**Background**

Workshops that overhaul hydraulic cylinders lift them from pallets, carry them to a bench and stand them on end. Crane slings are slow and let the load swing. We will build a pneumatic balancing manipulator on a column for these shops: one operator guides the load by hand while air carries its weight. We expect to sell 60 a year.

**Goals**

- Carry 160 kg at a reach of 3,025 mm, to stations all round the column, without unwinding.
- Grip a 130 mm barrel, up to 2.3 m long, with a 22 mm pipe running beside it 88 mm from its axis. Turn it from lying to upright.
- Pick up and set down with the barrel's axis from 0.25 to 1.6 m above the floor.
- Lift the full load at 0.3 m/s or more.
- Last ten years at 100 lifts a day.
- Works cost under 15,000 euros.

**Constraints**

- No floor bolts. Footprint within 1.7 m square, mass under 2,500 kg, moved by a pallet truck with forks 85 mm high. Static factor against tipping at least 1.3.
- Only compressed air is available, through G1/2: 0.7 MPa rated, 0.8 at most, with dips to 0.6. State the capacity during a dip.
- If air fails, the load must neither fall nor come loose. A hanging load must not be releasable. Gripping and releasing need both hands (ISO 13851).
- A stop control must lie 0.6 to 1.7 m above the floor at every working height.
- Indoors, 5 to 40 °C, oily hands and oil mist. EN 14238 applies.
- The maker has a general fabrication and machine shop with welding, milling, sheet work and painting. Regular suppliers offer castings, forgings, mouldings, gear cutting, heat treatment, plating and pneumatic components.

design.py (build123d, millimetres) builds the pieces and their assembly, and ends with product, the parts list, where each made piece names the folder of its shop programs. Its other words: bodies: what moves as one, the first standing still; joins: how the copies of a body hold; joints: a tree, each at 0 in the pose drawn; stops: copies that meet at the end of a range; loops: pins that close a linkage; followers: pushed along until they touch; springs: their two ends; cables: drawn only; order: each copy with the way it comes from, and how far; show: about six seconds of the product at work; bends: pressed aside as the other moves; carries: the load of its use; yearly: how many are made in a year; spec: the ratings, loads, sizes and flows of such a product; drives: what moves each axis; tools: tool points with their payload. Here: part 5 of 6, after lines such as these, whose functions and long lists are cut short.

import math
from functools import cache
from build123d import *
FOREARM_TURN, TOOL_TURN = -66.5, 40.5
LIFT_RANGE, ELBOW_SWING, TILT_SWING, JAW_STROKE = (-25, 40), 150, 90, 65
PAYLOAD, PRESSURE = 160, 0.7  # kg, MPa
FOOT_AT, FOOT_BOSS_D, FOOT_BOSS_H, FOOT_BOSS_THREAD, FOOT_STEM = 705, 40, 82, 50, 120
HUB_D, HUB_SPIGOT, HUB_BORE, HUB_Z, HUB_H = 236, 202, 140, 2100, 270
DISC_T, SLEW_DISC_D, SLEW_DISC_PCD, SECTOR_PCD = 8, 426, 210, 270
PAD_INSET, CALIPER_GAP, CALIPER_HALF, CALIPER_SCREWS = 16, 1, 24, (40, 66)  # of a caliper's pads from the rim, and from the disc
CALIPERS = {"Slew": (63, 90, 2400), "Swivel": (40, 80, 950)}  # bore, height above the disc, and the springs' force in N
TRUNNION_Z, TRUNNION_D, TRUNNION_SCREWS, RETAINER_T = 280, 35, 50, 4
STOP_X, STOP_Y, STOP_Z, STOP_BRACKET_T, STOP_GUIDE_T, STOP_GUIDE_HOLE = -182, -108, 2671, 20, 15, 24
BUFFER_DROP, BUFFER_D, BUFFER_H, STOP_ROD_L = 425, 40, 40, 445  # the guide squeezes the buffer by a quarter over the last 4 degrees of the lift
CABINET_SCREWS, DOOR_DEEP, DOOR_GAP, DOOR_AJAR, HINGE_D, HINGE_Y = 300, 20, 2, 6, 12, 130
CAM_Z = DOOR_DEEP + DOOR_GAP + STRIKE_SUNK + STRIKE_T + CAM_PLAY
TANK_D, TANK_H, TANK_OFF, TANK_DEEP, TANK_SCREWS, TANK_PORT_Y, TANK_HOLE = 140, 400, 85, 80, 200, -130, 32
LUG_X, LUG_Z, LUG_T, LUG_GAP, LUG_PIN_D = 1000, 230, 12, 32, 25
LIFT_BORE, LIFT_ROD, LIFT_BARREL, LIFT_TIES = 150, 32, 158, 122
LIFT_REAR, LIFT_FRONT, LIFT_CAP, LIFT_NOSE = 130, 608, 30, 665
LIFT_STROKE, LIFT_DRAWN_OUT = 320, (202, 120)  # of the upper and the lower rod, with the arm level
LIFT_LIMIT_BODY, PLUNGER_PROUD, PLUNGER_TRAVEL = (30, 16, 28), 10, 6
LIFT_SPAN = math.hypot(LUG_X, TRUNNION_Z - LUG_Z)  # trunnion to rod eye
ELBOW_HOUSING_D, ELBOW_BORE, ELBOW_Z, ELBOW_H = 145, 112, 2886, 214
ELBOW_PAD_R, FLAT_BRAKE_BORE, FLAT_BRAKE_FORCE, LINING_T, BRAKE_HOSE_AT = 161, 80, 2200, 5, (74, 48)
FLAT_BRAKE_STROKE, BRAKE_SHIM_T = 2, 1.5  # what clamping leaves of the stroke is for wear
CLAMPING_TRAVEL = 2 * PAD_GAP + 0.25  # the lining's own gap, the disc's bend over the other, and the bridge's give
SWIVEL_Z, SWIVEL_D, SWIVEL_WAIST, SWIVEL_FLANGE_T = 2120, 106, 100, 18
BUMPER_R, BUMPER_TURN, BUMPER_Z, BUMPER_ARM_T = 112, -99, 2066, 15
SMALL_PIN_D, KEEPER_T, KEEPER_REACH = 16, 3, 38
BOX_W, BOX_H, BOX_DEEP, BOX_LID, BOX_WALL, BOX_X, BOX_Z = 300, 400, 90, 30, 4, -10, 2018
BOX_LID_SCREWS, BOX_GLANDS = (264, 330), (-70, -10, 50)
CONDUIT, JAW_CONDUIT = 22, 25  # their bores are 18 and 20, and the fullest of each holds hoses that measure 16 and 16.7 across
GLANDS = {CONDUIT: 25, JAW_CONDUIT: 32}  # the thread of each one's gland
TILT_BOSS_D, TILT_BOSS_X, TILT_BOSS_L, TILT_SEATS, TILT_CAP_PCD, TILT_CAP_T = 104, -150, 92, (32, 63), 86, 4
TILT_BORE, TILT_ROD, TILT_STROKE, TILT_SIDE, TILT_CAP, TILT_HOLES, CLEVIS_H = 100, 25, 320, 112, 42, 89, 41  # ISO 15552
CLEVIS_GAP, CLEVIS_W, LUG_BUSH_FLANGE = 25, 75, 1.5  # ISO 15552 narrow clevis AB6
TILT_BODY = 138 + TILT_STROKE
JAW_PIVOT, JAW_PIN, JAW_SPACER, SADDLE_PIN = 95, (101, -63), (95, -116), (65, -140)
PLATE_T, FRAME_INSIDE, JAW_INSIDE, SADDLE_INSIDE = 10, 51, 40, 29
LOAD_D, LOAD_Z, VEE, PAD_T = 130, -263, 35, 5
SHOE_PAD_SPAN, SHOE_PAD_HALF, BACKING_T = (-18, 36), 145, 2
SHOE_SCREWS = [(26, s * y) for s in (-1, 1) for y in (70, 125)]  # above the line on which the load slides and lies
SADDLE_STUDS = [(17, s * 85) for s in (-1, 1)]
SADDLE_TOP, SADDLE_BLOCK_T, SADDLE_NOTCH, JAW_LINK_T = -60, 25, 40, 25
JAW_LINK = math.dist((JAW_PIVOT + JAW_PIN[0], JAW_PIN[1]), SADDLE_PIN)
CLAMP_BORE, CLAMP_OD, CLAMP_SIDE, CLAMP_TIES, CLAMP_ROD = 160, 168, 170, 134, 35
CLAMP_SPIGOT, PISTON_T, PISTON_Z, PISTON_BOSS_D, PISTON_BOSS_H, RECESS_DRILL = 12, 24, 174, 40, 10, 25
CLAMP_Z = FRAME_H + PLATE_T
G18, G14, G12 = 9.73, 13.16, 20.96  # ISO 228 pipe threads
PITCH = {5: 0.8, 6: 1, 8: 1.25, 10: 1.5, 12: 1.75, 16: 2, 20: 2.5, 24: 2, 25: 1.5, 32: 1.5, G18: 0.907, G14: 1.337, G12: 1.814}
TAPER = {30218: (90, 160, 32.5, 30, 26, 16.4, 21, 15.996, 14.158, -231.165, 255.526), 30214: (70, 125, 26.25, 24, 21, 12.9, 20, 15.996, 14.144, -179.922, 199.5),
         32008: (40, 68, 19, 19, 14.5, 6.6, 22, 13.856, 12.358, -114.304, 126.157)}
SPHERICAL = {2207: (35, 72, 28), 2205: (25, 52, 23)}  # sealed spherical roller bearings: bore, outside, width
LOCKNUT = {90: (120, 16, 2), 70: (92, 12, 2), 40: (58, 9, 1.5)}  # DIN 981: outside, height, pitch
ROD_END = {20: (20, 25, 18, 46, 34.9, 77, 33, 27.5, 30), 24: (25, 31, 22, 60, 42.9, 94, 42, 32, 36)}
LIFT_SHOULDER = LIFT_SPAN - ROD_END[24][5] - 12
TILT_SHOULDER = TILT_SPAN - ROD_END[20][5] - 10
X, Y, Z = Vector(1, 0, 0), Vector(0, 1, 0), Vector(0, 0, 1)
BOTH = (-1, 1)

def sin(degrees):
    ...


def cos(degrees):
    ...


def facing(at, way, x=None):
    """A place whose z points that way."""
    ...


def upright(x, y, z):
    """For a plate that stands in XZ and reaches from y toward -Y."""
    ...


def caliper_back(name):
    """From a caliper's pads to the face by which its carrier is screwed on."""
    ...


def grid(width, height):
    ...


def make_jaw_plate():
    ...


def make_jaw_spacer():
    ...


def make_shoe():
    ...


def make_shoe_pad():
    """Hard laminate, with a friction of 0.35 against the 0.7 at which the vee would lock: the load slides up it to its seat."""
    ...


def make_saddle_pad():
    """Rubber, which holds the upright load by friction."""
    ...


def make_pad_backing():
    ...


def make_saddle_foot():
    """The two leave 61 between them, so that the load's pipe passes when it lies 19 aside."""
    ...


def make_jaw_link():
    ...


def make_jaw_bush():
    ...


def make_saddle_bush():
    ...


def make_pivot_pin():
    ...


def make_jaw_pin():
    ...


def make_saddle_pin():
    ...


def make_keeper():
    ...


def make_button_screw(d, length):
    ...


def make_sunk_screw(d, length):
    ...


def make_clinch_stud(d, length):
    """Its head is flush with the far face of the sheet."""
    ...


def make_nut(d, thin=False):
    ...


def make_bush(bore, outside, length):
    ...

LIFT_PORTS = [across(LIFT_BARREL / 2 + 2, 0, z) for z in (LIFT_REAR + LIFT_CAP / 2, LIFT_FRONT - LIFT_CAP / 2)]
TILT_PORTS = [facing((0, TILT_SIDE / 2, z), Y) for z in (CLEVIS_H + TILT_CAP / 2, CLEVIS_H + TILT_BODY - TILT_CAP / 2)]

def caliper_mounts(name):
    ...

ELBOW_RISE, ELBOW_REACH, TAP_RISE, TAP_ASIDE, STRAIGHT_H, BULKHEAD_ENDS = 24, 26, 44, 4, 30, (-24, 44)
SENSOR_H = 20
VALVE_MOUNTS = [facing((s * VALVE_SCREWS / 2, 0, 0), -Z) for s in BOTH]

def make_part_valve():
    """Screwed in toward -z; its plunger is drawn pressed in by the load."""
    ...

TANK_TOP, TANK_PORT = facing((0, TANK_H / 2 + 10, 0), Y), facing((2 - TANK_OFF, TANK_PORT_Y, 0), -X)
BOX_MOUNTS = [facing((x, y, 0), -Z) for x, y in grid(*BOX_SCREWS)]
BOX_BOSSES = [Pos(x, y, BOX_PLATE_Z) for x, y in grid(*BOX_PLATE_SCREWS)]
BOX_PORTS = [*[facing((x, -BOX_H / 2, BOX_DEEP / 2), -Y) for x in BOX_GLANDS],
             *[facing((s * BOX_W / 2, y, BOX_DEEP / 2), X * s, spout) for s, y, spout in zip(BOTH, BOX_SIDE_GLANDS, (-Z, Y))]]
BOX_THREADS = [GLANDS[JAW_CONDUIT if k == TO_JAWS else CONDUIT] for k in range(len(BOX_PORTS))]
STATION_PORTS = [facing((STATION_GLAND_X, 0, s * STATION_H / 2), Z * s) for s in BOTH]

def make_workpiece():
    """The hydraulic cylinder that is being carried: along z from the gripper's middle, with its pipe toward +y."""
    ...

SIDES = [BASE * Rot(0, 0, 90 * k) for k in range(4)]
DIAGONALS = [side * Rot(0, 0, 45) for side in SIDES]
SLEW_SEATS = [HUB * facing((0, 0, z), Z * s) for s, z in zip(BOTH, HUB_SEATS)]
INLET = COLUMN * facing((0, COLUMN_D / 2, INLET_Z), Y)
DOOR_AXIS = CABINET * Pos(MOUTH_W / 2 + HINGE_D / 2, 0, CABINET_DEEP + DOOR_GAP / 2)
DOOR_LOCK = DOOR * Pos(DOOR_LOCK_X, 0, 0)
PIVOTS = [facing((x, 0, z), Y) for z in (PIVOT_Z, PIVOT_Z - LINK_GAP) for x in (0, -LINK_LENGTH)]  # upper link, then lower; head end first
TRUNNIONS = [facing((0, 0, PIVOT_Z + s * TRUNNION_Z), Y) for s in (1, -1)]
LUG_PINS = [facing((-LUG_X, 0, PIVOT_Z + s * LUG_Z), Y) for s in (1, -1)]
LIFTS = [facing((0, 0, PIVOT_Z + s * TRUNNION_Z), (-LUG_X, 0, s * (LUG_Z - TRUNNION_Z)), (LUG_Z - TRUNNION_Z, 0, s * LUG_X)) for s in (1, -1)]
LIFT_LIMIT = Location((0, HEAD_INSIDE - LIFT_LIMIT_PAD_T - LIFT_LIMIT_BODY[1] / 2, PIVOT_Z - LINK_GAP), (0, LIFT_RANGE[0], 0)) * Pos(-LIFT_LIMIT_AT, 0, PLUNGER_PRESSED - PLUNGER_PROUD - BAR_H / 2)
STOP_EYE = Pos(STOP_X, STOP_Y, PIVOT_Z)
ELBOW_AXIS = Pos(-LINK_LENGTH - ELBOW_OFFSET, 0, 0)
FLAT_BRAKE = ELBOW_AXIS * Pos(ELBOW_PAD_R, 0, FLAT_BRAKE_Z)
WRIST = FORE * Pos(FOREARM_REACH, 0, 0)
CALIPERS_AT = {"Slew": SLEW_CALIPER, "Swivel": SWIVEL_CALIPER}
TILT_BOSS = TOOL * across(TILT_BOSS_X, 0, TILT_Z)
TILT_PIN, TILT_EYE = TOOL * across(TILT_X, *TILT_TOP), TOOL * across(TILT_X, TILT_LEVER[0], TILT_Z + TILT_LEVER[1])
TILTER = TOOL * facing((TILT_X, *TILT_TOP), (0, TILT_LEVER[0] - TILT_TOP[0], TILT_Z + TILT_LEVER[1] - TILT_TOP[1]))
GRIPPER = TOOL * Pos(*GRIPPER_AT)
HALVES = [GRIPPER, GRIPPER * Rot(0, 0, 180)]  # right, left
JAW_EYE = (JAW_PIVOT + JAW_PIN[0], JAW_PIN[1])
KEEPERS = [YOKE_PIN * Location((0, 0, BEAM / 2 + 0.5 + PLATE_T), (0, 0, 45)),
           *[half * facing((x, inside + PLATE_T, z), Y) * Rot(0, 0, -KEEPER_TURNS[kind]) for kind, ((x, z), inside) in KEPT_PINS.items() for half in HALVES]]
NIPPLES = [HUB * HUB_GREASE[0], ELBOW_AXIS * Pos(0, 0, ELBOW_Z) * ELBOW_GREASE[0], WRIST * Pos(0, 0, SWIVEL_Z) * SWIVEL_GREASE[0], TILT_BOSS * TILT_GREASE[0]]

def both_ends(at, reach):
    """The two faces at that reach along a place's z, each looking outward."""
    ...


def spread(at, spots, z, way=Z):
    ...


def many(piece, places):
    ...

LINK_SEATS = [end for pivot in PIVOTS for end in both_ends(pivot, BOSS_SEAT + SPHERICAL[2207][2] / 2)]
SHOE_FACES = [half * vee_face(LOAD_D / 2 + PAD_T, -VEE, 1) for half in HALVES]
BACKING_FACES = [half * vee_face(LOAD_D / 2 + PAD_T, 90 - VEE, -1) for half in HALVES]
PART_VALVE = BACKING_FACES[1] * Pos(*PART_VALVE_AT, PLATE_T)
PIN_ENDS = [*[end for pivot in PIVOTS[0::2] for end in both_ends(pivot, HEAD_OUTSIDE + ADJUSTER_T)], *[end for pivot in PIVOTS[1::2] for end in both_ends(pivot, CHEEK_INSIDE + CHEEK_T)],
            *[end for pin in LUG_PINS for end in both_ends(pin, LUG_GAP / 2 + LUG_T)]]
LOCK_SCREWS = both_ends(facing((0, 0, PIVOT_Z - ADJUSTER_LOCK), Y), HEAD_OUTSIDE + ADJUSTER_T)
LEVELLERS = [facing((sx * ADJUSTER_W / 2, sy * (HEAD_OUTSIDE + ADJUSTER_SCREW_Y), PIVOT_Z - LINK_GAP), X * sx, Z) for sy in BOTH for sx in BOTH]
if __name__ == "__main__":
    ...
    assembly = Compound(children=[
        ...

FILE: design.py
        *many(make_saddle_foot(), [at * Pos(0, 0, BACKING_T) for at in BACKING_FACES]),  # Saddle foot
        *many(make_pad_backing(), BACKING_FACES),  # Pad backing
        *many(make_clinch_stud(6, 16), [at for face in BACKING_FACES for at in spread(face, SADDLE_STUDS, 0)]),  # Pad stud
        *many(make_nut(6), [at for face in BACKING_FACES for at in spread(face, SADDLE_STUDS, PLATE_T)]),  # Pad nut
        PART_VALVE * make_part_valve(),  # Part valve-1
        *many(make_saddle_pad(), [at * Pos(0, 0, -PAD_T) for at in BACKING_FACES]),  # Saddle pad
        *many(make_jaw_plate(), [half * upright(JAW_PIVOT, y, 0) for half in HALVES for y in (-JAW_INSIDE, JAW_INSIDE + PLATE_T)]),  # Jaw plate
        *many(make_bush(SMALL_PIN_D, SMALL_PIN_D + 2, PLATE_T), [half * upright(JAW_PIVOT, y, 0) for half in HALVES for y in (-JAW_INSIDE, JAW_INSIDE + PLATE_T)]),  # Pivot bush
        *many(make_jaw_spacer(), [half * upright(JAW_PIVOT + JAW_SPACER[0], 0, JAW_SPACER[1]) for half in HALVES]),  # Jaw spacer
        *many(make_shoe(), SHOE_FACES),  # Shoe
        *many(make_shoe_pad(), [at * Rot(180, 0, 0) for at in SHOE_FACES]),  # Shoe pad
        *many(make_sunk_screw(5, 20), [at for face in SHOE_FACES for at in spread(face, SHOE_SCREWS, -PAD_T, -Z)]),  # Shoe screw
        *many(make_nut(5), [at for face in SHOE_FACES for at in spread(face, SHOE_SCREWS, PLATE_T)]),  # Shoe nut
        *many(make_jaw_link(), [half * upright(SADDLE_PIN[0], JAW_LINK_T / 2, SADDLE_PIN[1]) * Rot(0, 0, math.degrees(math.asin((JAW_EYE[1] - SADDLE_PIN[1]) / JAW_LINK))) for half in HALVES]),  # Jaw link
        *many(make_jaw_bush(), [end for half in HALVES for end in both_ends(half * facing((JAW_EYE[0], 0, JAW_EYE[1]), Y), JAW_LINK_T / 2)]),  # Jaw bush
        *many(make_saddle_bush(), [end for half in HALVES for end in both_ends(half * facing((SADDLE_PIN[0], 0, SADDLE_PIN[1]), Y), JAW_LINK_T / 2)]),  # Saddle bush
        *many(make_pivot_pin(), [half * facing((JAW_PIVOT, 0, 0), Y) for half in HALVES]),  # Pivot pin
        *many(make_jaw_pin(), [half * facing((JAW_EYE[0], 0, JAW_EYE[1]), Y) for half in HALVES]),  # Jaw pin
        *many(make_saddle_pin(), [half * facing((SADDLE_PIN[0], 0, SADDLE_PIN[1]), Y) for half in HALVES]),  # Saddle pin
        *many(make_keeper(), KEEPERS),  # Keeper
        *many(make_button_screw(6, 12), [at * Pos(KEEPER_REACH, 0, KEEPER_T) for at in KEEPERS]),  # Keeper screw
        GRIPPER * upright(0, 0, LOAD_Z) * make_workpiece(),  # Workpiece-1
    ])


# ---------------------------------------------------------------- the product
ORANGE, BLACK, GREY, ZINC = "#e94e12 paint", "#1e2127 paint", "#c4c6c6 paint", "zinc steel"
S235, S355, CRMO, C45, DC01, ALUMINIUM = "mild steel S235", "structural steel S355", "alloy steel 42CrMo4", "steel C45", "steel DC01", "aluminium 6061-T6"


def copies(text):
    """ "Deck, Skirt-1..4, Hub-2" names Deck-1, four skirts and Hub-2."""
    names = []
    for item in text.split(", "):
        name, _, numbers = item.rpartition("-") if item[-1].isdigit() else (item, "", "1")
        first, _, last = numbers.partition("..")
        names += [f"{name}-{k}" for k in range(int(first), int(last or first) + 1)]
    return names


def point(at, *spot):
    return [round(v, 4) for v in (at * Pos(*spot or (0, 0, 0))).position]


def way(at, direction=Z):
    return [round(v, 6) for v in (at * Pos(Vector(direction).normalized())).position - at.position]


def made(material, finish, names):
    return {name: {"folder": name.lower().replace(" ", "_"), "material": material, "finish": finish} for name in names.split(", ")}


def standard(bought, names, finish=ZINC):
    return {name: {"bought": bought, "finish": finish} for name in names.split(", ")}


def unit(bought, material, finish, grams, *threads):
    return {"bought": bought, "material": material, "finish": finish, "grams": grams, **({"threads": list(threads)} if threads else {})}


def thread(d, depth, at=Pos(), male=False, pitch=None):
    """From that face inward."""
    return {"male": male, "d": d, "pitch": pitch or PITCH[d], "from": point(at), "to": point(at, 0, 0, -depth)}


def taper_bearing(name, number, cup, cone):
    bought = "taper roller bearing {}, {} x {} x {}".format(number, *TAPER[number][:3])
    return {f"{name} bearing {part}": unit(bought, "bearing steel 100Cr6", "ground steel", grams) for part, grams in (("cup", cup), ("cone", cone))}


def spherical_bearing(name, number, outer, inner):
    bought = "sealed spherical roller bearing {}-2RS, {} x {} x {}, greased for life".format(number, *SPHERICAL[number])
    return {f"{name} bearing {part}": unit(bought, "bearing steel 100Cr6", "ground steel", grams) for part, grams in (("outer", outer), ("inner", inner))}


def caliper(name, carrier, body, piston):
    bore, _, force = CALIPERS[name]
    bought = f"disc brake caliper for a disc of {DISC_T}, floating on pins in friction bushes, applied by springs with {force} N, freed by a tandem air cylinder {bore}"
    return {f"{name} caliper carrier": unit(bought, "steel", ZINC, carrier, *[thread(8, 12, mount) for mount in caliper_mounts(name)]),
            f"{name} caliper": unit(bought, "aluminium", "aluminium", body), f"{name} caliper piston": unit(bought, "steel with friction lining", "steel", piston)}


def rod_end(name, size, pitch, rating, body, ball):
    bought = f"rod end ISO 12240-4 K, tapped M{size} x {pitch}, bore {ROD_END[size][0]}, static load {rating} kN"
    return {f"{name} rod end": unit(bought, ZINC, ZINC, body, thread(size, ROD_END[size][6], facing((0, 0, -ROD_END[size][5]), -Z), pitch=pitch)),
            f"{name} rod end ball": unit(bought, "bearing steel", "chrome", ball)}


def locknut(d, name, grams):
    return unit(f"self-locking slotted nut {name}, M{d} x {LOCKNUT[d][2]}", "steel", "blackened steel", grams, thread(d, LOCKNUT[d][1], facing((0, 0, 0), -Z), pitch=LOCKNUT[d][2]))


def valve(bought, finish, grams):
    return unit(bought, "aluminium", finish, grams, *[thread(5, 12, mount) for mount in VALVE_MOUNTS])


def fitting(bought, size, grams):
    return unit(bought, "brass", "nickel", grams, thread(size, 9, male=True))


LIFT_NAME = f"low-friction tie-rod air cylinder {LIFT_BORE} x {LIFT_STROKE} with end cushions, rear eye and rod length to order, 10600 N at 6 bar"
TILT_NAME = f"ISO 15552 air cylinder {TILT_BORE} x {TILT_STROKE}, 4712 N at 6 bar"
FLAT_BRAKE_NAME = f"flat brake cylinder {FLAT_BRAKE_BORE} with friction lining, stroke {FLAT_BRAKE_STROKE}, applied by disc springs with {FLAT_BRAKE_FORCE} N, freed by air"
STATION_NAME, LOCK_NAME = "two-button air control station, 3/2 valves", "quarter-turn cabinet lock M20 x 1.5 with friction seal and cam"
STOP_NAME, UNION_NAME = "air control station with a 3/2 button and a latching 3/2 stop button that shuts and vents", "seven-passage rotary air union M24 x 2 with end ports, 10 bar"
CENTRED_NAME = "air-piloted 5/3 valve, spring-centred with both outlets vented, for hose 8"
LIFT_LIMIT_NAME = f"3/2 plunger limit valve with spring return, open at rest, shuts and vents at 2.5 of its travel of {PLUNGER_TRAVEL}, for hose 4"
STATION_THREADS = [thread(GLANDS[CONDUIT], 12, port) for port in STATION_PORTS]

pieces = {
    **made(S235, BLACK, "Deck, Ballast slab, Skirt, Skirt corner, Corner post, Fork web, Skid, Foot boss, Foot plate, Long gusset, Short gusset"),
    **made(S355, BLACK, "Column, Column flange"),
    "Hub flange": {"folder": "column_flange", "material": S355, "finish": ORANGE},
    **made(S355, ORANGE, "Hub, Head base, Head side, Head web, Head tie, Head gusset, Adjuster lug, Stop bracket, Stop guide, Slew brake bracket, Sector arm, Lift limit pad, Link tube, Link cap, Link boss, Link bar, Link batten, Cylinder lug, Stop boss, Hose clip, "
           "Cheek, Elbow lower deck, Elbow upper deck, Elbow web, Elbow housing, Elbow stop post, Elbow spindle, Root foot, Root post, Root cap, Forearm sleeve, Gooseneck, Neck nose, Neck cone, Tool flange, "
           "Yoke plate, Yoke stub, Yoke ear, Swivel brake bracket, Cross beam, Tool post, Tilt boss, Tilt lug, Tilt shaft, Tilt lever, Carrier, Frame side, Frame end, Frame top, "
           "Saddle block, Saddle cheek, Saddle rib, Saddle foot, Jaw link, Hand bar, Handle upright, Handle flat, Handle stay, Stay foot, Stay pad"),
    **made(S235, ORANGE, "Box mast, Box rail, Tilt cap, Handle arm, Handle seat, Handle brace, Clamp lid"),
    **made(S355, ZINC, "Slew disc, Elbow disc, Swivel disc, Adjuster, Jaw plate, Jaw spacer, Shoe, Limit plate"),
    **made(S235, ZINC, "Brake bridge, Bumper arm, Handle cover, Hose plate"),
    **made(S235, "blackened steel", "Bearing retainer, Keeper"),

    **made(CRMO, "steel", "Slew spindle, Head pin, Elbow pin, Lug pin, Trunnion, Yoke pin, Pivot pin, Jaw pin, Saddle pin"),
    **made(S355, "steel", "Slew distance tube, Elbow distance tube, Swivel distance tube, Tilt distance tube"),
    **made(CRMO, "nickel", "Swivel shaft"),
    **made(C45, "nickel", "Swivel housing, Stop ring"),
    **made(C45, ZINC, "End washer, Head spacer, Elbow spacer, Bumper pin, Clevis pin"),
    **made(C45, "chrome", "Piston rod"),
    **made(DC01, GREY, "Cabinet, Door, Elbow cover, Cover floor, Lock strike, Long lip, Short lip"),
    **made("galvanised steel DX51D", ZINC, "Cabinet plate, Valve plate, Pad backing, Elbow brake shim"),
    **made(ALUMINIUM, "anodised aluminium", "Clamp base, Clamp cap, Clamp barrel, Piston"),
    **made("phosphor bronze", "bronze", "Jaw bush, Saddle bush"),
    **made("acetal (POM)", "#3fa887 plastic", "Bumper sleeve"),
    **made("rubber NBR", "#8f8a7c rubber", "Saddle pad"),
    **made("phenolic laminate", "#8f8a7c plastic", "Shoe pad"),
    # Screws and plain nuts above the slewing ring go in with medium threadlocker, and pipe threads with sealant.
    **standard("ISO4017 M20x80", "Foot bolt"), **standard("ISO4017 M20x70", "Tilt eye bolt"), **standard("ISO4017 M16x60", "Flange bolt"), **standard("ISO4017 M12x55", "Levelling bolt"),
    **standard("ISO4762 M16x50", "Head screw"), **standard("ISO4762 M20x55", "Stop rod screw"), **standard("ISO4762 M12x30", "Adjuster lock screw"), **standard("ISO4762 M10x25", "Clevis screw"),
    **standard("ISO4762 M10x16", "Stub screw"), **standard("ISO4762 M8x40", "Swivel screw"), **standard("ISO4762 M8x16", "Cabinet screw, Retainer screw, Stay screw"),
    **standard("ISO4762 M8x30", "Caliper screw"), **standard("ISO4762 M8x20", "Bridge screw"), **standard("ISO4762 M5x50", "Hose plate screw"), **standard("ISO4762 M5x25", "Lift limit screw"),
    **standard("ISO4762 M8x12", "Tank screw"), **standard("ISO4762 M8x8", "Sector screw"), **standard("ISO4762 M12x20", "Elbow stop screw"), **standard("ISO4762 M6x50", "Handle screw"),
    **standard("ISO4762 M6x25", "Cover spacer screw"), **standard("ISO4762 M6x20", "Lid screw, Elbow brake screw"), **standard("ISO4762 M6x16", "Box screw"), **standard("ISO4762 M6x12", "Cover screw"),
    **standard("ISO10642 M10x25", "End screw"), **standard("ISO10642 M8x20", "Slew disc screw"), **standard("ISO10642 M8x16", "Elbow disc screw"), **standard("ISO10642 M6x16", "Swivel disc screw"), **standard("ISO10642 M5x20", "Shoe screw"),
    **standard("ISO7380 M8x25", "Handle flat screw"), **standard("ISO7380 M6x12", "Keeper screw, Lock cam screw"), **standard("ISO7380 M5x16", "Pull stop screw"), **standard("ISO7380 M5x12", "Valve plate screw, Tilt cap screw"), **standard("ISO7380 M5x10", "Cabinet valve screw, Box valve screw, Cabinet plate screw"),
    **standard("ISO4026 M10x40", "Adjuster screw"), **standard("ISO4026 M8x12", "Trunnion set screw, Bumper set screw"), **standard("ISO4026 M6x25", "Union screw"), **standard("ISO4026 M6x6", "Stop ring screw", "blackened steel"),
    **standard("STANDOFF M5x10", "Standoff"), **standard("STUD M6x16", "Pad stud"), **standard(f"ROD M20x{STOP_ROD_L}", "Stop rod"), **standard("ROD M12x230", "Tie rod"), **standard("ROD M10x100", "Limit stud"),
    **standard("ISO7040 M20", "Tilt eye nut, Saddle nut"), **standard("ISO4032 M16", "Flange nut"), **standard("ISO4032 M12", "Levelling nut, Tie rod nut, Elbow stop nut"),
    **standard("ISO4032 M10", "Limit nut"), **standard("ISO4032 M8", "Swivel nut"), **standard("ISO4032 M6", "Pad nut"), **standard("ISO4032 M5", "Shoe nut"), **standard("DIN1587 M12", "Dome nut"),
    **standard("ISO4035 M24x2", "Lift rod nut"), **standard("ISO4035 M20", "Stop nut"), **standard("ISO4035 M20x1.5", "Tilt rod nut, Door lock nut, Bulkhead nut"), **standard("ISO4035 M12x1", "Trim valve nut"), **standard("ISO4035 M10", "Adjuster nut"),
    **standard("ISO7089 M20", "Foot washer, Tilt eye washer, Stop washer"), **standard("ISO7089 M16", "Head washer"), **standard("ISO7089 M12", "Adjuster washer"), **standard("ISO7089 M8", "Retainer washer, Bridge washer"),
    **standard("ORING 150x5", "O-ring", "black rubber"),
    "Guide strip": {**unit("piston guide tape 5.6 x 1.5, 495 long", "PTFE", "#6b5a45 plastic", 12), "flexible": True},
    **spherical_bearing("Trunnion", 2205, 100, 130), **spherical_bearing("Link", 2207, 220, 300),
    **taper_bearing("Slew", 30218, 825, 1675), **taper_bearing("Elbow", 30214, 412, 838), **taper_bearing("Tool", 32008, 89, 181),
    **rod_end("Lift", 24, 2, 68, 560, 180), **rod_end("Tilt", 20, 1.5, 42.5, 286, 94), **rod_end("Stop", 20, 2.5, 42.5, 286, 94),
    "Slew locknut": locknut(90, "KM18", 560), "Elbow locknut": locknut(70, "KM14", 240), "Tool locknut": locknut(40, "KM8", 85),
    "Slew seal": unit("shaft seal 130 x 160 x 12, NBR", "rubber NBR", "black rubber", 110),
    "Elbow seal": unit("shaft seal 100 x 125 x 12, NBR", "rubber NBR", "black rubber", 75),
    **{f"{name} grease ring": unit(f"sheet steel sealing ring for bearing {number}", "steel", ZINC, grams) for name, number, grams in (("Slew", 30218, 53), ("Elbow", 30214, 33))},
    "Grease nipple": unit("grease nipple DIN 71412 A, M6", "steel", ZINC, 3, thread(6, 5.5, male=True)),
    "Stop buffer": unit(f"polyurethane buffer ring {BUFFER_D} x 20 x {BUFFER_H}, 90 Shore A", "TPU", "#c9c3ae rubber", 45),
    "Cover spacer": unit("spacer 6.4 x 12 x 12", "steel", ZINC, 8),
    "Hose plate spacer": unit("spacer 5.3 x 10 x 40", "steel", ZINC, 18),
    "Tool seal": unit("shaft seal 50 x 68 x 8, NBR", "rubber NBR", "black rubber", 22),
    "Rod seal": unit("rod seal 35 x 45 x 7, NBR", "rubber NBR", "black rubber", 5),
    "Rod bush": unit("wrapped composite bush 35 x 39 x 20", "bronze and PTFE on steel", "bronze", 36),
    "Tilt lug bush": unit("wrapped composite flanged bush 20 x 23 x 11.5", "bronze and PTFE on steel", "bronze", 12),
    "Pivot bush": unit("wrapped composite bush 16 x 18 x 10", "bronze and PTFE on steel", "bronze", 4),
    "Clevis circlip": unit("external circlip DIN 471, 20 x 1.2", "spring steel", "blackened steel", 2),
    "Levelling foot": unit("levelling foot M20 x 100, base 70", "steel", ZINC, 480, thread(20, 100, Pos(0, 0, FOOT_STEM), True)),
    "Lift cylinder": unit(LIFT_NAME, "aluminium", "anodised aluminium", 10500, *[thread(G12, 14, port) for port in LIFT_PORTS], thread(8, 11, facing((0, 0, -29), -Z))),
    **{f"{name} lift rod": unit(LIFT_NAME, "chromed steel C45", "chrome", grams, thread(24, 48, Pos(0, 0, LIFT_SHOULDER + 48), True)) for name, grams in (("Upper", 5000), ("Lower", 5400))},
    "Bellows": unit("rod bellows 32 x 60, 60 to 450 long, with a clamp band at each cuff", "rubber NBR", "black rubber", 160),
    "Tilt cylinder": unit(TILT_NAME, "aluminium", "anodised aluminium", 4750, *[thread(G12, 14, port) for port in TILT_PORTS],
                          *[thread(10, 18, facing((x, y, z), Z * s)) for x, y in grid(TILT_HOLES, TILT_HOLES) for z, s in ((CLEVIS_H, -1), (CLEVIS_H + TILT_BODY, 1))]),
    "Tilt rod": unit(TILT_NAME, "chromed steel C45", "chrome", 2250, thread(20, 40, Pos(0, 0, TILT_SHOULDER + 40), True, 1.5)),
    "Clevis": unit(f"narrow rear clevis AB6 for ISO 15552 cylinder 100, pin 20, gap {CLEVIS_GAP}, {CLEVIS_W} over the ears", "aluminium", "aluminium", 690),
    **caliper("Slew", 180, 1450, 450), **caliper("Swivel", 180, 620, 200),
    "Elbow brake": unit(FLAT_BRAKE_NAME, "steel", ZINC, 380),
    "Elbow brake piston": unit(FLAT_BRAKE_NAME, "steel with friction lining", "dark grey plastic", 340),
    "Bridge lining": unit("friction lining 50 x 18 x 5", "phenolic laminate", "dark grey plastic", 9),
    "Slew union rotor": unit("rotary air union G1/2, 10 bar", "stainless steel", "steel", 200, thread(G12, 13, male=True)),
    "Slew union body": unit("rotary air union G1/2, 10 bar", "aluminium", "anodised aluminium", 190),
    "Tool union rotor": unit(UNION_NAME, "stainless steel", "steel", 460, thread(24, 13, male=True)),
    "Tool union body": unit(UNION_NAME, "aluminium", "anodised aluminium", 540),
    "Air inlet": unit("lockable venting slide valve G1/2, bore 11, with a quick-coupling plug and a barbed tail for hose 16", "brass", "nickel", 420, thread(G12, 12, male=True)),
    "Supply elbow": fitting("push-in elbow G1/2 for hose 16", G12, 90), "Tank fitting": fitting("straight push-in fitting G1/2 for hose 8", G12, 45),
    "Lift elbow": fitting("hose-break valve elbow G1/2 for hose 12, shuts at 1300 Nl/min outward", G12, 110),
    "Bulkhead fitting": unit("push-in bulkhead fitting M20 x 1.5 for hose 12", "brass", "nickel", 110, thread(20, -BULKHEAD_ENDS[0], male=True, pitch=1.5)),
    "Tilt throttle": fitting("one-way throttle elbow with piloted check valve, G1/2 for hose 8, with pilot and tap ports 4", G12, 100),
    "Clamp throttle": fitting("one-way throttle elbow with piloted check valve, G1/4 for hose 8, with pilot and tap ports 4", G14, 65),
    "Silencer": fitting("flat sintered silencer G1/2", G12, 25),
    "Filter regulator": valve("modular service unit G1/2: filter 40 um, branch with non-return valve, regulator with return flow, plain branch, branch with non-return valve", "#3b4148 plastic", 820),
    "Balance regulator": valve("relieving precision air regulator with a lockable knob, 0.01 to 0.7 MPa", "aluminium", 330),
    "Relay valve": valve("pilot-operated air relay valve G1/2 with an exhaust throttle", "aluminium", 700),
    "Pilot valve": valve("air-piloted universal 3/2 impulse valve for hose 8, stays where it was last pulsed", "aluminium", 190),
    "Spring valve": valve("air-piloted universal 3/2 valve with spring return, for hose 8", "aluminium", 170),
    "Logic valve": valve("air-piloted universal 3/2 valve with spring return, for hose 4", "aluminium", 60),
    "Shuttle valve": valve("shuttle valve (OR) for hose 4", "aluminium", 50),
    "Bleed valve": valve("air-piloted 2/2 valve, shut by a spring, with a lockable throttle, for hose 8", "aluminium", 70),
    "Tilt valve": valve(CENTRED_NAME, "aluminium", 220), "Grip valve": valve(CENTRED_NAME, "aluminium", 220),
    "Threshold valve": valve("universal 3/2 pressure sequence valve with an adjustable spring, 0.1 to 0.8 MPa, for hose 4", "aluminium", 80),
    "Two-hand block": valve("pneumatic two-hand control block ISO 13851 type III A, for hose 4", "aluminium", 170),
    "Part valve": unit("miniature 3/2 plunger valve with spring return, open at rest, neck M10, for hose 4", "brass", "nickel", 60, thread(10, PLATE_T - BACKING_T, male=True)),
    "Grip sensor": unit("pneumatic pressure-decay sensor fitting G1/4, switches under 0.06 MPa, for hose 4", "brass", "nickel", 60, thread(G14, 9, male=True), thread(G14, 11, Pos(0, 0, SENSOR_H))),
    "Lift limit valve": unit(LIFT_LIMIT_NAME, "aluminium", "aluminium", 35), "Lift limit plunger": unit(LIFT_LIMIT_NAME, "stainless steel", "steel", 7),
    "Blocking valve": valve("air blocking valve G1/2 with two outlets, shut by a spring, opened by its pilot, with manual vent", "aluminium", 380),
    "Supply manifold": valve("five-port push-in manifold for hoses 8 and 4", "aluminium", 140),
    "Tool manifold": valve("four-port push-in manifold for hoses 8 and 4", "aluminium", 110),
    "Run manifold": valve("five-port push-in manifold for hose 4", "aluminium", 60),
    "Trim valve": unit("panel needle valve M12 x 1 with knurled shaft", "brass", "nickel", 90, thread(12, 15, Pos(0, 0, 14), True, 1)),
    "Trim knob": unit("push-on knob 36 for a knurled shaft of 6", "PA6", "black plastic", 22),
    "Air tank": unit("air receiver 5 l, 11 bar, with drain", "steel", ORANGE, 4100, *[thread(8, 14, facing((-TANK_OFF, s * TANK_SCREWS / 2, 0), -X)) for s in BOTH], thread(G14, 12, TANK_TOP), thread(G12, 14, TANK_PORT)),
    "Relief valve": fitting("safety relief valve G1/4, opens at 8 bar", G14, 45),
    "Clip grommet": unit("rubber grommet 19 for a hole of 24 in a wall of 4", "rubber EPDM", "black rubber", 4),
    "Grommet": unit("rubber grommet 22 for a hole of 28", "rubber EPDM", "black rubber", 4),
    "Hinge pin half": unit("weld-on lift-off hinge 12 x 60", "mild steel S235", GREY, 38), "Hinge socket half": unit("weld-on lift-off hinge 12 x 60", "mild steel S235", GREY, 30),
    "Door lock": unit(LOCK_NAME, "zinc", "black plastic", 30, thread(20, 17, Pos(0, 0, 17), True, 1.5)),
    "Lock spindle": unit(LOCK_NAME, "zinc", "black plastic", 25, thread(6, 14, Pos(0, 0, CAM_Z + 3))), "Lock cam": unit("cam 25 for a quarter-turn lock, square 8", "steel", ZINC, 10),
    "Valve box": unit("enclosure base 400 x 300 x 90 with threaded inserts", "PC", "#c9cbc8 plastic", 1500, *[thread(6, 14, mount) for mount in BOX_MOUNTS],
                      *[thread(6, 16, Pos(x, y, BOX_DEEP)) for x, y in grid(*BOX_LID_SCREWS)], *[thread(d, BOX_WALL, port) for d, port in zip(BOX_THREADS, BOX_PORTS)], *[thread(5, 12, boss) for boss in BOX_BOSSES]),
    "Valve box lid": unit("enclosure lid 400 x 300 x 30 with selector and indicator", "PC", "#c9cbc8 plastic", 850),
    **{name: unit(f"{kind} conduit gland M{GLANDS[d]} x 1.5 for conduit {d} with a bore of {bore}", "PA6", "black plastic", grams, thread(GLANDS[d], 8, male=True))
       for name, kind, d, bore, grams in (("Conduit gland", "straight", CONDUIT, 18, 14), ("Elbow gland", "elbow", CONDUIT, 18, 20), ("Jaw conduit gland", "straight", JAW_CONDUIT, 20, 24))},
    "Mast plug": unit("ribbed square tube plug 25 x 25", "LDPE", "black plastic", 5),
    "Tube clamp half": unit("tube clamp half DIN 3015, size 3, 25 mm", "aluminium", "aluminium", 45),
    "Grip": unit("grip sleeve for a tube of 25, 35 x 860", "rubber EPDM", "#222226 rubber", 420),
    "Tube insert": unit("knurled tube insert M8 for a bore of 21", "steel", ZINC, 45, thread(8, 20, Pos(0, 0, 20))),
    "Tube plug": unit("ribbed tube plug 25", "LDPE", "#e94e12 plastic", 5),
    "Button station": unit(STATION_NAME, "ABS", "#cfd0cc plastic", 260, *STATION_THREADS), "Button station foot": unit(STATION_NAME, "ABS", "black plastic", 90),
    "Stop station": unit(STOP_NAME, "ABS", "#cfd0cc plastic", 280, *STATION_THREADS), "Stop station foot": unit(STOP_NAME, "ABS", "black plastic", 90), "Stop button": unit(STOP_NAME, "ABS", "#c0281e plastic", 12),
    "Lever valve": unit("5/3 hand lever valve on a tube foot, spring-centred with both outlets vented", "aluminium", "#26282b paint", 300),
    "Pull stop": valve("latching 3/2 pull-cord stop valve that shuts and vents, with a knob on its cord, for hose 4", "#c0281e paint", 260),
    "Strap": unit("cable tie 8 x 200", "PA6", "black plastic", 2),
    "Workpiece": {**unit("hydraulic cylinder 110/75 x 1700, the part that is carried", "steel", "#565a62 paint", 130000), "prop": True},
}
pieces["Bumper pin"]["threads"] = [thread(10, 11, facing((0, 0, -14), -Z), True)]
pieces["Bumper arm"]["threads"] = [thread(10, BUMPER_ARM_T, Pos(BUMPER_R, 0, BUMPER_ARM_T))]
pieces["Piston rod"]["threads"] = [thread(20, PISTON_T + PISTON_BOSS_H - 6, Pos(0, 0, PISTON_Z - SADDLE_TOP + PISTON_T + PISTON_BOSS_H - 1), True)]
pieces["Piston"]["threads"] = [thread(20, PISTON_T + PISTON_BOSS_H, Pos(0, 0, PISTON_T + PISTON_BOSS_H))]

bodies = {name: copies(text) for name, text in {
    "base": "Deck",
    "head": "Slew spindle, Slew distance tube, Slew locknut, Slew grease ring, Slew bearing cone-1..2, Slew union rotor, Head base, Head side-1..2, Head web, Head tie, Head gusset-1..2, Adjuster lug-1..4, Stop bracket, Stop guide, Slew brake bracket, Sector arm, "
            "Head washer-1..8, Head screw-1..8, Slew caliper carrier, Caliper screw-1..2, Supply elbow, Bulkhead fitting, Bulkhead nut, Cabinet, Cabinet screw-1..4, Hinge pin half-1..2, "
            "Hose plate, Hose plate spacer-1..2, Hose plate screw-1..2, Lift limit pad, Lift limit valve, Lift limit screw-1..2, Long lip-1..2, Short lip-1..2, "
            "Grommet-1..4, Filter regulator, Relay valve, Balance regulator-1..2, Pilot valve-1, Spring valve-1, Threshold valve-1..3, Logic valve-1, Bleed valve, Blocking valve, Supply manifold, Cabinet valve screw-1..26, "
            "Standoff-1..4, Cabinet plate, Cabinet plate screw-1..4, Lock strike, Trim valve, Trim valve nut, Trim knob, Air tank, Relief valve, Tank fitting, Tank screw-1..2, "
            "Link bearing inner-1..2, Link bearing inner-5..6, Head spacer-1..4, Head pin-1..2, End washer-1..4, End screw-1..4, Adjuster-1..2, Adjuster washer-1..2, Adjuster lock screw-1..2, "
            "Adjuster screw-1..4, Adjuster nut-1..4, Trunnion bearing outer-1..4, Bearing retainer-1..4, Retainer washer-1..16, Retainer screw-1..16",
    "limit plunger": "Lift limit plunger",
    "door": "Door, Door lock, Door lock nut, Hinge socket half-1..2",
    "lock": "Lock spindle, Lock cam, Lock cam screw",
    "upper link": "Link tube, Link boss-1..2, Cylinder lug-1..4, Stop boss, Hose clip-1..3, Clip grommet-1..3, Link cap-1..2, Link bearing outer-1..4, Lug pin-1..2, End washer-9..12, End screw-9..12, Lift rod end ball-1..2, Stop rod end ball, Stop rod screw",
    "lower link": "Link bar-1..2, Link batten-1..2, Link boss-3..4, Link bearing outer-5..8",
    "upper cylinder": "Lift cylinder-1, Trunnion-1, Trunnion set screw-1, Trunnion bearing inner-1..2, Lift elbow-1, Silencer-1",
    "upper rod": "Upper lift rod, Lift rod nut-1, Lift rod end-1, Bellows-1",
    "lower cylinder": "Lift cylinder-2, Trunnion-2, Trunnion set screw-2, Trunnion bearing inner-3..4, Lift elbow-2, Silencer-2",
    "lower rod": "Lower lift rod, Lift rod nut-2, Lift rod end-2, Bellows-2",
    "stop rod": "Stop rod, Stop rod end, Stop buffer, Stop washer, Stop nut-1..3",
    "elbow": "Cheek-1..2, Elbow lower deck, Elbow upper deck, Elbow web, Elbow housing, Elbow bearing cup-1..2, Elbow seal, Elbow stop post-1..2, Elbow brake, Elbow brake shim, Elbow brake screw-1..2, Brake bridge, "
             "Bridge lining, Bridge washer-1..4, Bridge screw-1..4, Elbow cover, Cover floor, Cover screw-1..2, Cover spacer-1..2, Cover spacer screw-1..2, Grease nipple-2, "
             "Link bearing inner-3..4, Link bearing inner-7..8, Elbow spacer-1..4, Elbow pin-1..2, End washer-5..8, End screw-5..8",
    "forearm": "Elbow spindle, Elbow distance tube, Elbow bearing cone-1..2, Elbow grease ring, Elbow locknut, Elbow disc, Elbow disc screw-1..4, Elbow stop screw, Elbow stop nut, Root foot, Root post, Root cap, Forearm sleeve, Gooseneck, Neck nose, Neck cone, Tool flange, "
               "Swivel housing, Swivel screw-1..6, Swivel nut-1..6, Stop ring, Stop ring screw, Tool bearing cup-1..2, Tool seal-1, Swivel disc, Swivel disc screw-1..4, Tool union body, Union screw, Grease nipple-3",
    "tool": "Swivel shaft, Swivel distance tube, Tool bearing cone-1..2, Tool locknut-1, Tool union rotor, Bumper arm, Bumper set screw, Bumper pin, Bumper sleeve, Yoke plate, Yoke stub, Stub screw-1..4, Yoke ear-1..2, "
            "Swivel brake bracket, Swivel caliper carrier, Caliper screw-3..4, Box mast, Box rail-1..2, Levelling bolt-1..2, Levelling nut-1..2, Yoke pin, Keeper-1, Keeper screw-1, Valve box, Valve box lid, "
            "Lid screw-1..4, Box screw-1..4, Logic valve-2..5, Shuttle valve-1..3, Tilt valve, Grip valve, Two-hand block-1..2, Grease nipple-4, Mast plug-1..2, Jaw conduit gland, Elbow gland-1..2, "
            "Valve plate, Valve plate screw-1..4, Tool manifold, Run manifold, Box valve screw-1..26, Conduit gland-1..8, Cross beam, Tool post, Tilt boss, Tilt cap, Tilt cap screw-1..3, Tool bearing cup-3..4, "
            "Tool seal-2, Tilt lug, Tilt lug bush-1..2, Handle arm, Handle seat, Tube clamp half-1..4, Handle cover, Handle screw-1..4, Hand bar, Handle upright-1..2, Handle brace, Handle stay, Stay foot, Stay pad, Stay screw-1..4, Grip-1..2, "
            "Tube insert-1..4, Tube plug-1..2, Handle flat, Handle flat screw-1..4, Button station-1..2, Button station foot-1..2, Stop station-1..2, Stop station foot-1..2, Stop button-1..2, Pull stop, Pull stop screw-1..2, Lever valve, Strap-1..10",
    "tilt cylinder": "Tilt cylinder, Clevis, Clevis screw-1..4, Clevis pin, Clevis circlip, Tilt throttle-1..2, Limit stud-1..2, Limit nut-1..6, Limit plate",
    "tilt rod": "Tilt rod, Tilt rod nut, Tilt rod end",
    "gripper": "Tilt shaft, Tilt distance tube, Tool bearing cone-3..4, Tool locknut-2, Tilt lever, Tilt rod end ball, Tilt eye washer, Tilt eye bolt, Tilt eye nut, Carrier-1..2, Frame side-1..2, Frame end-1..2, Frame top, "
               "Clamp base, Rod bush, Rod seal, Clamp barrel, Clamp cap, Clamp lid, O-ring-1..2, Tie rod-1..4, Dome nut-1..4, Tie rod nut-1..4, Grip sensor, Clamp throttle-1..2, Pivot pin-1..2, Keeper-2..3, "
               "Keeper screw-2..3, Workpiece",
    "saddle": "Saddle block, Piston, Piston rod, O-ring-3, Guide strip, Saddle nut, Saddle cheek-1..2, Saddle rib-1..4, Saddle foot-1..2, Saddle pad-1..2, Pad backing-1..2, Pad stud-1..4, Pad nut-1..4, "
              "Part valve, Saddle pin-1..2, Keeper-6..7, Keeper screw-6..7",
    "right jaw": "Jaw plate-1..2, Pivot bush-1..2, Jaw spacer-1, Shoe-1, Shoe pad-1, Shoe screw-1..4, Shoe nut-1..4, Jaw pin-1, Keeper-4, Keeper screw-4",
    "left jaw": "Jaw plate-3..4, Pivot bush-3..4, Jaw spacer-2, Shoe-2, Shoe pad-2, Shoe screw-5..8, Shoe nut-5..8, Jaw pin-2, Keeper-5, Keeper screw-5",
    "right jaw link": "Jaw link-1, Jaw bush-1..2, Saddle bush-1..2",
    "left jaw link": "Jaw link-2, Jaw bush-3..4, Saddle bush-3..4",
    "slew caliper": "Slew caliper", "slew brake pad": "Slew caliper piston", "swivel caliper": "Swivel caliper", "swivel brake pad": "Swivel caliper piston",
    "elbow brake pad": "Elbow brake piston",
}.items()}


def joined(kind, *pairs):
    """Each pair is "a / b": one copy with each of the others, or two lists of one length, copy by copy."""
    found = []
    for pair in pairs:
        first, second = (copies(text) for text in pair.split(" / "))
        found += [[a, b, kind] for a, b in zip(first * len(second) if len(first) == 1 else first, second)]
    return found


joins = [
    # MAG fillet welds, but the carriers are bevelled and welded through to the gripper's frame; TIG on the sheet covers and the handles
    *joined("weld", "Deck / Ballast slab, Foot boss-1..4, Skirt-1..4", "Skirt-1..4 / Skirt corner-1..4", "Skirt-2..4, Skirt-1 / Skirt corner-1..4",
            "Ballast slab / Corner post-1..4, Fork web-1..4", "Skid-1..4 / Fork web-1..4", "Skid-1..4 / Corner post-1..4",
            "Skid-1..4 / Corner post-2..4, Corner post-1", "Column / Foot plate, Column flange, Long gusset-1..4, Short gusset-1..4", "Foot plate / Long gusset-1..4, Short gusset-1..4", "Hub / Hub flange",
            "Head base / Head side-1..2, Head web, Sector arm, Slew brake bracket", "Head web / Head side-1..2, Slew brake bracket", "Head tie / Head side-1..2", "Head base / Head gusset-1..2", "Head side-1..2 / Head gusset-1..2", "Head side-1 / Adjuster lug-1..2, Stop bracket",
            "Head side-2 / Adjuster lug-3..4, Lift limit pad", "Stop bracket / Stop guide", "Cabinet / Long lip-1..2, Short lip-1..2", "Long lip-1 / Lock strike", "Long lip-2 / Hinge pin half-1..2", "Door / Hinge socket half-1..2",
            "Link tube / Link boss-1..2, Cylinder lug-1..4, Stop boss, Hose clip-1..3, Link cap-1..2", "Link bar-1 / Link boss-3..4", "Link bar-2 / Link boss-3..4", "Link batten-1 / Link bar-1..2", "Link batten-2 / Link bar-1..2",
            "Elbow housing / Elbow lower deck, Elbow upper deck", "Elbow web / Elbow lower deck, Elbow upper deck, Cheek-1..2", "Elbow upper deck / Cheek-1..2, Elbow stop post-1..2", "Elbow lower deck / Cheek-1..2", "Elbow cover / Cover floor",
            "Root foot / Elbow spindle, Root post, Forearm sleeve", "Root post / Elbow spindle, Root cap, Forearm sleeve", "Forearm sleeve / Neck nose", "Gooseneck / Forearm sleeve, Neck nose, Neck cone", "Neck cone / Tool flange",
            "Yoke plate / Yoke stub, Yoke ear-1..2, Swivel brake bracket, Box mast", "Box mast / Box rail-1..2", "Cross beam / Tool post, Tilt lug", "Tool post / Tilt boss, Handle arm, Stay pad", "Handle arm / Handle seat",
            "Hand bar / Handle upright-1..2", "Handle brace / Handle upright-1..2", "Handle stay / Handle upright-1..2, Stay foot", "Tilt shaft / Tilt lever, Carrier-1..2", "Frame side-2 / Carrier-1..2, Frame end-1..2",
            "Frame side-1 / Frame end-1..2", "Frame top / Frame side-1..2, Carrier-1..2", "Saddle block / Saddle cheek-1..2", "Saddle cheek-1 / Saddle foot-1..2, Saddle rib-1, Saddle rib-4",
            "Saddle cheek-2 / Saddle foot-1..2, Saddle rib-2..3", "Saddle foot-1 / Saddle rib-1..2", "Saddle foot-2 / Saddle rib-3..4", "Shoe-1 / Jaw plate-1..2", "Shoe-2 / Jaw plate-3..4",
            "Jaw spacer-1 / Jaw plate-1..2", "Jaw spacer-2 / Jaw plate-3..4", "Keeper-1..7 / Yoke pin, Pivot pin-1..2, Jaw pin-1..2, Saddle pin-1..2"),
    *joined("press", "Hub / Slew bearing cup-1..2, Slew seal", *[f"Link boss-{k + 1} / Link bearing outer-{2 * k + 1}..{2 * k + 2}" for k in range(4)], "Elbow housing / Elbow bearing cup-1..2, Elbow seal",
            "Swivel housing / Tool bearing cup-1..2, Tool seal-1", "Tilt boss / Tool bearing cup-3..4, Tool seal-2", "Trunnion-1 / Trunnion bearing inner-1..2", "Trunnion-2 / Trunnion bearing inner-3..4",
            "Tilt lug / Tilt lug bush-1..2", "Clamp base / Rod bush", "Jaw plate-1..4 / Pivot bush-1..4", "Jaw link-1 / Jaw bush-1..2, Saddle bush-1..2", "Jaw link-2 / Jaw bush-3..4, Saddle bush-3..4",
            "Bumper pin / Bumper sleeve", "Trim valve / Trim knob", "Hand bar / Grip-1..2, Tube insert-1, Tube insert-3", "Handle upright-1..2 / Tube insert-2, Tube insert-4", "Handle upright-1..2 / Tube plug-1..2",
            "Cabinet / Standoff-1..4", "Box mast / Mast plug-1..2", "Pad backing-1 / Pad stud-1..2", "Pad backing-2 / Pad stud-3..4", "Stop rod / Stop buffer",
            "Upper lift rod, Lower lift rod / Bellows-1..2",
            "Clamp base, Clamp cap, Piston / O-ring-1..3"),
    *joined("glue", "Pad backing-1..2 / Saddle pad-1..2", "Brake bridge / Bridge lining"),
    *joined("glue", "Piston / Piston rod"),  # anaerobic sealant locks the thread and makes it airtight
    *joined("snap", "Cabinet / Grommet-1..4", "Hose clip-1..3 / Clip grommet-1..3", "Clevis pin / Clevis circlip"),
    *joined("clamp", "Handle upright-1 / Tube clamp half-1..4"),
    *joined("tie", "Strap-1..4, Strap-9..10, Strap-5..8 / " + ", ".join(["Handle upright-1"] * 6 + ["Handle upright-2"] * 4),
            *[f"{foot} / Strap-{2 * k + 1}..{2 * k + 2}" for k, foot in enumerate(copies("Button station foot-1..2, Stop station foot-1..2"))], "Lever valve / Strap-9..10"),
]


def joint(name, kind, on, moves, at, axis=Z, **more):
    return {"name": name, "type": kind, "on": on, "moves": moves, "at": point(at), "axis": way(at, axis), **more}


def loop(first, second, at, **more):
    return {"between": [first, second], "at": point(at), "axis": way(at), **more}


ELBOW_FOLD = 180 + FOREARM_TURN  # from the straight arm
ELBOW_RANGE = [-ELBOW_SWING - ELBOW_FOLD, ELBOW_SWING - ELBOW_FOLD]
DOOR_RANGE = [-DOOR_AJAR, 165]
joints = [
    # Slew, elbow and swivel are turned by hand. Springs set their brakes, which at a friction of 0.4 hold 378, 240 and 56 N m: 125 N at full reach.
    joint("slew", "hinge", "base", "head", Pos(0, 0, HUB_Z + HUB_H / 2)),
    joint("lift", "hinge", "head", "upper link", PIVOTS[0], range=list(LIFT_RANGE)),  # the cylinders' cushions end it below, and the stop rod's buffer above; its nuts can lower the top
    joint("elbow level", "hinge", "upper link", "elbow", PIVOTS[1]),
    joint("lower link", "hinge", "head", "lower link", PIVOTS[2]),
    *[joint(f"{name} trunnion", "hinge", "head", f"{name} cylinder", at) for name, at in zip(("upper", "lower"), TRUNNIONS)],
    *[joint(f"{name} stroke", "slide", f"{name} cylinder", f"{name} rod", at * Pos(0, 0, LIFT_FRONT)) for name, at in zip(("upper", "lower"), LIFTS)],
    joint("stop rod", "hinge", "upper link", "stop rod", STOP_EYE, Y),
    joint("elbow", "hinge", "elbow", "forearm", ELBOW_AXIS * Pos(0, 0, ELBOW_Z + ELBOW_H / 2), range=ELBOW_RANGE),
    joint("swivel", "hinge", "forearm", "tool", WRIST * Pos(0, 0, SWIVEL_Z + 80)),
    joint("tilt", "hinge", "tool", "gripper", TILT_BOSS * Pos(0, 0, TILT_BOSS_L / 2), -Z, range=[0, TILT_SWING]),
    joint("tilt clevis", "hinge", "tool", "tilt cylinder", TILT_PIN),
    joint("tilt stroke", "slide", "tilt cylinder", "tilt rod", TILTER * Pos(0, 0, CLEVIS_H + TILT_BODY)),
    joint("jaws", "slide", "gripper", "saddle", GRIPPER * Pos(0, 0, CLAMP_Z), range=[0, JAW_STROKE]),
    *[joint(f"{name} jaw", "hinge", "gripper", f"{name} jaw", half * Pos(JAW_PIVOT, 0, 0), -Y) for name, half in zip(("right", "left"), HALVES)],
    *[joint(f"{name} jaw link", "hinge", "saddle", f"{name} jaw link", half * Pos(SADDLE_PIN[0], 0, SADDLE_PIN[1]), Y) for name, half in zip(("right", "left"), HALVES)],
    *[joint(f"{name.lower()} caliper float", "slide", on, f"{name.lower()} caliper", at * Pos(0, caliper_back(name) - 19, sum(CALIPER_SCREWS) / 2), range=[-CALIPER_GAP, CALIPER_GAP],
            holds_by=[f"{name} caliper carrier-1", f"{name} caliper-1"]) for (name, at), on in zip(CALIPERS_AT.items(), ("head", "tool"))],
    *[joint(f"{name.lower()} brake", "slide", f"{name.lower()} caliper", f"{name.lower()} brake pad", at * Pos(0, 0, 30), -Z, range=[0, 2 * CALIPER_GAP], after={f"{name.lower()} caliper float": CALIPER_GAP})
      for name, at in CALIPERS_AT.items()],
    joint("elbow brake", "slide", "elbow", "elbow brake pad", FLAT_BRAKE * Pos(0, 0, 8), range=[0, CLAMPING_TRAVEL]),  # its lining meets the disc on the way, and ends with that pressed on the bridge's
    joint("limit plunger", "slide", "head", "limit plunger", LIFT_LIMIT, -Z, range=[0, PLUNGER_TRAVEL]),
    joint("door", "hinge", "head", "door", DOOR_AXIS, Y, range=DOOR_RANGE, lifts_off=True, holds_by="hand"),
    joint("door lock", "hinge", "door", "lock", DOOR_LOCK, range=[0, 90], after={"door": -DOOR_AJAR}, holds_by=["Door lock-1", "Lock spindle-1"]),
]

loops = [
    loop("lower link", "elbow", PIVOTS[3]), loop("upper rod", "upper link", LUG_PINS[0]), loop("lower rod", "upper link", LUG_PINS[1]), loop("tilt rod", "gripper", TILT_EYE),
    loop("stop rod", "head", facing((STOP_X, STOP_Y, STOP_Z + STOP_GUIDE_T / 2), Y), type="slot", along=[0, 0, 1]),
    *[loop(f"{name} jaw link", f"{name} jaw", half * facing((JAW_EYE[0], 0, JAW_EYE[1]), Y)) for name, half in zip(("right", "left"), HALVES)],
]


def thrust(bore, rod=0, pressure=PRESSURE):
    return math.pi / 4 * (bore**2 - rod**2) * pressure


def drive(name, fixed, moving, force, speed):
    """Rated at 0.7 MPa; the peak is at the relief valve's 0.8."""
    return {"joint": name, "by": copies(f"{fixed}, {moving}"), "rated": round(force), "peak": round(force * 0.8 / PRESSURE), "speed": speed}


def spring_brake(name, unit, force):
    """Its springs give the force, whatever the air does."""
    return {"joint": f"{name} brake", "by": copies(f"{unit}, {unit} piston"), "rated": force, "peak": force, "speed": 10}


drives = [
    {**drive("lift", "Lift cylinder-2", "Lower lift rod", (thrust(LIFT_BORE) + thrust(LIFT_BORE, LIFT_ROD)) * TRUNNION_Z * LUG_X / LIFT_SPAN / 1000, 19), "brake": True},
    # The lever is 185 with the load level, 229 where the load asks most and 121 with it upright: 1.8 times the load's moment or more throughout
    {**drive("tilt", "Tilt cylinder", "Tilt rod", thrust(TILT_BORE, TILT_ROD) * 0.185, 20), "brake": True},
    {**drive("jaws", "Clamp barrel", "Piston", thrust(CLAMP_BORE), 45), "brake": True},  # closing; the four pads then press with 12 kN in all
    *[spring_brake(name.lower(), f"{name} caliper", force) for name, (_, _, force) in CALIPERS.items()],
    spring_brake("elbow", "Elbow brake", FLAT_BRAKE_FORCE),
]


def put(text, at=None, direction=Z, travel=60):
    names = [text] if text.startswith("@") else copies(text)
    return [{"put": names, **({"from": way(at, direction), "travel": travel} if at else {})}]


def singly(text, at, direction=Z, travel=60):
    return [step for name in copies(text) for step in put(name, at, direction, travel)]


def by_path(name, at, *moves):
    return [{**put(name)[0], "path": [point(Location((0, 0, 0), at.orientation), *move) for move in moves]}]


def each(names, places, direction=Z, travel=60, first=1):
    """One step for each place; names are pieces whose copies of one number go in together."""
    return [step for k, at in enumerate(places, first) for step in put(", ".join(f"{name}-{k}" for name in names.split(", ")), at, direction, travel)]


def group(name, at, direction, travel, *steps):
    """Built aside, and then put in."""
    return [{"group": name, "steps": [step for part in steps for step in part]}, *put(f"@{name}", at, direction, travel)]


def inside(name, *steps):
    return [{"group": name, "steps": [step for part in steps for step in part]}]


def kept_pin(name, number):
    at = KEEPERS[number - 1]
    return [*group(f"kept pin {number}", at, Z, 150, put(name), put(f"Keeper-{number}", at, Z, 12)), *put(f"Keeper screw-{number}", at, Z, 20)]


def pin_ends(first, count):
    places = PIN_ENDS[first - 1:first - 1 + count]
    return [*each("End washer", places, Z, 10, first), *each("End screw", places, Z, 28, first)]

def link_bearings(first):
    seats, k = LINK_SEATS[first - 1:first + 3], (first + 1) // 2
    return [*each("Link bearing outer, Link bearing inner", seats, first=first), *each("Head spacer", seats[:2], first=k), *each("Elbow spacer", seats[2:], first=k)]


def lift_cylinder(k):
    at = LIFTS[k - 1]
    return inside(f"lift cylinder {k}", put(f"Lift cylinder-{k}, {('Upper', 'Lower')[k - 1]} lift rod"), put(f"Lift elbow-{k}, Silencer-{k}", at, X, 30), put(f"Bellows-{k}", at, Z, 320), put(f"Lift rod nut-{k}", at),
                  put(f"Lift rod end-{k}, Lift rod end ball-{k}", at))


def saddle_pad(k):
    at, studs = BACKING_FACES[k - 1], f"{2 * k - 1}..{2 * k}"
    return [*group(f"saddle pad {k}", at, -Z, 20, put(f"Pad backing-{k}"), put(f"Pad stud-{studs}", at, -Z, 20), put(f"Saddle pad-{k}", at, -Z, 20)), *put(f"Pad nut-{studs}", at, Z, 10)]


def jaw(k):
    half = HALVES[k - 1]
    return [*group(f"jaw link {k}", half, (1, 0, 0.2), 120, put(f"Jaw link-{k}"), *[put(f"Jaw bush-{2 * k - 1 + n}, Saddle bush-{2 * k - 1 + n}", half, Y * s, 20) for n, s in enumerate(BOTH)]),
            *kept_pin(f"Saddle pin-{k}", 5 + k),
            *inside(f"jaw {k}", put(f"Jaw spacer-{k}"), put(f"Jaw plate-{2 * k - 1}", half, -Y), put(f"Jaw plate-{2 * k}", half, Y), put(f"Shoe-{k}", half, (-cos(VEE), 0, sin(VEE))),
                   put(f"Pivot bush-{2 * k - 1}", half, -Y, 20), put(f"Pivot bush-{2 * k}", half, Y, 20), put(f"Shoe pad-{k}", SHOE_FACES[k - 1], -Z),
                   put(f"Shoe screw-{4 * k - 3}..{4 * k}", SHOE_FACES[k - 1], -Z, 25), put(f"Shoe nut-{4 * k - 3}..{4 * k}", SHOE_FACES[k - 1], Z, 10)),
            *by_path(f"@jaw {k}", half, (20, 0, 0), (0, 0, -350)), *kept_pin(f"Pivot pin-{k}", 1 + k), *kept_pin(f"Jaw pin-{k}", 3 + k)]


ROOM = Pos()
order = [
    *inside("base", put("Deck"), put("Ballast slab", ROOM, -Z), put("Foot boss-1..4", ROOM, -Z), put("Corner post-1..4, Fork web-1..4", ROOM, -Z), put("Skirt-1..4", ROOM, -Z, 200),
            put("Skirt corner-1..4", ROOM, -Z, 200), put("Skid-1..4", ROOM, -Z), put("Levelling foot-1..4", ROOM, -Z, 140)),
    *put("@base"),
    *group("column", ROOM, Z, 60, put("Foot plate"), put("Column", ROOM), each("Long gusset", DIAGONALS, (1, 0, 1)), each("Short gusset", SIDES, (1, 0, 1)), put("Column flange", ROOM), put("Air inlet", INLET)),
    *put("Foot washer-1..4", ROOM), *put("Foot bolt-1..4", ROOM, Z, 100),
    *group("hub", ROOM, Z, 230, put("Hub"), put("Hub flange", ROOM, -Z, 140), each("Slew bearing cup", SLEW_SEATS, Z, 70), put("Slew bearing cone-2", ROOM, Z, 70), put("Slew seal", ROOM), put("Slew disc", ROOM),
           put("Slew disc screw-1..6", ROOM), singly("Sector screw-1..4", ROOM, -Z, 20), put("Slew spindle", ROOM, Z, 330),
           put("Slew distance tube", ROOM, -Z, 240), put("Slew bearing cone-1", ROOM, -Z), put("Slew grease ring", ROOM, -Z), put("Slew locknut", ROOM, -Z), put("Slew union rotor, Slew union body", ROOM, -Z)),
    *singly("Flange bolt-1..6", ROOM, Z, 70), *singly("Flange nut-1..6", ROOM, -Z), *put("Grease nipple-1", NIPPLES[0], Z, 15),
    *group("head", ROOM, Z, 60, put("Head base"), put("Head web", ROOM), put("Head side-1", ROOM, -Y), put("Head side-2", ROOM, Y), put("Head tie", ROOM), put("Head gusset-1..2", ROOM, -X), put("Slew brake bracket", ROOM, X), put("Sector arm", ROOM, -X),
           put("Adjuster lug-1..2, Stop bracket", ROOM, -Y), put("Adjuster lug-3..4", ROOM, Y), put("Stop guide", ROOM, -Z), put("Lift limit pad", ROOM, -X, 100)),
    *put("Lift limit valve, Lift limit plunger", ROOM, -X, 100), *put("Lift limit screw-1..2", ROOM, -Y, 30),
    *put("Head washer-1..8", ROOM), *put("Head screw-1..8", ROOM), *put("Supply elbow", ROOM), *put("Slew caliper carrier, Slew caliper, Slew caliper piston", ROOM, X, 80), *put("Caliper screw-1..2", ROOM, Y, 35),
    *group("lower link", ROOM, -X, 300, put("Link bar-1"), put("Link boss-3..4, Link batten-1..2", ROOM, Y), put("Link bar-2", ROOM, Y), link_bearings(5)), *put("Head pin-2", ROOM, Y, 300),
    *group("upper link", ROOM, (-1, 0, 1), 300, put("Link tube"), put("Link boss-1..2", ROOM, Y, 200), put("Cylinder lug-1..2", ROOM), put("Cylinder lug-3..4, Hose clip-1..3", ROOM, -Z), put("Stop boss", ROOM, -Y, 180),
           put("Link cap-1", ROOM, X), put("Link cap-2", ROOM, -X), put("Clip grommet-1..3", ROOM, X, 20), link_bearings(1)), *put("Head pin-1", ROOM, Y, 300),
    *each("Adjuster", LOCK_SCREWS), *pin_ends(1, 4), *each("Adjuster washer", LOCK_SCREWS), *each("Adjuster lock screw", LOCK_SCREWS), *each("Adjuster screw", LEVELLERS, Z, 45), *each("Adjuster nut", LEVELLERS, Z, 25),
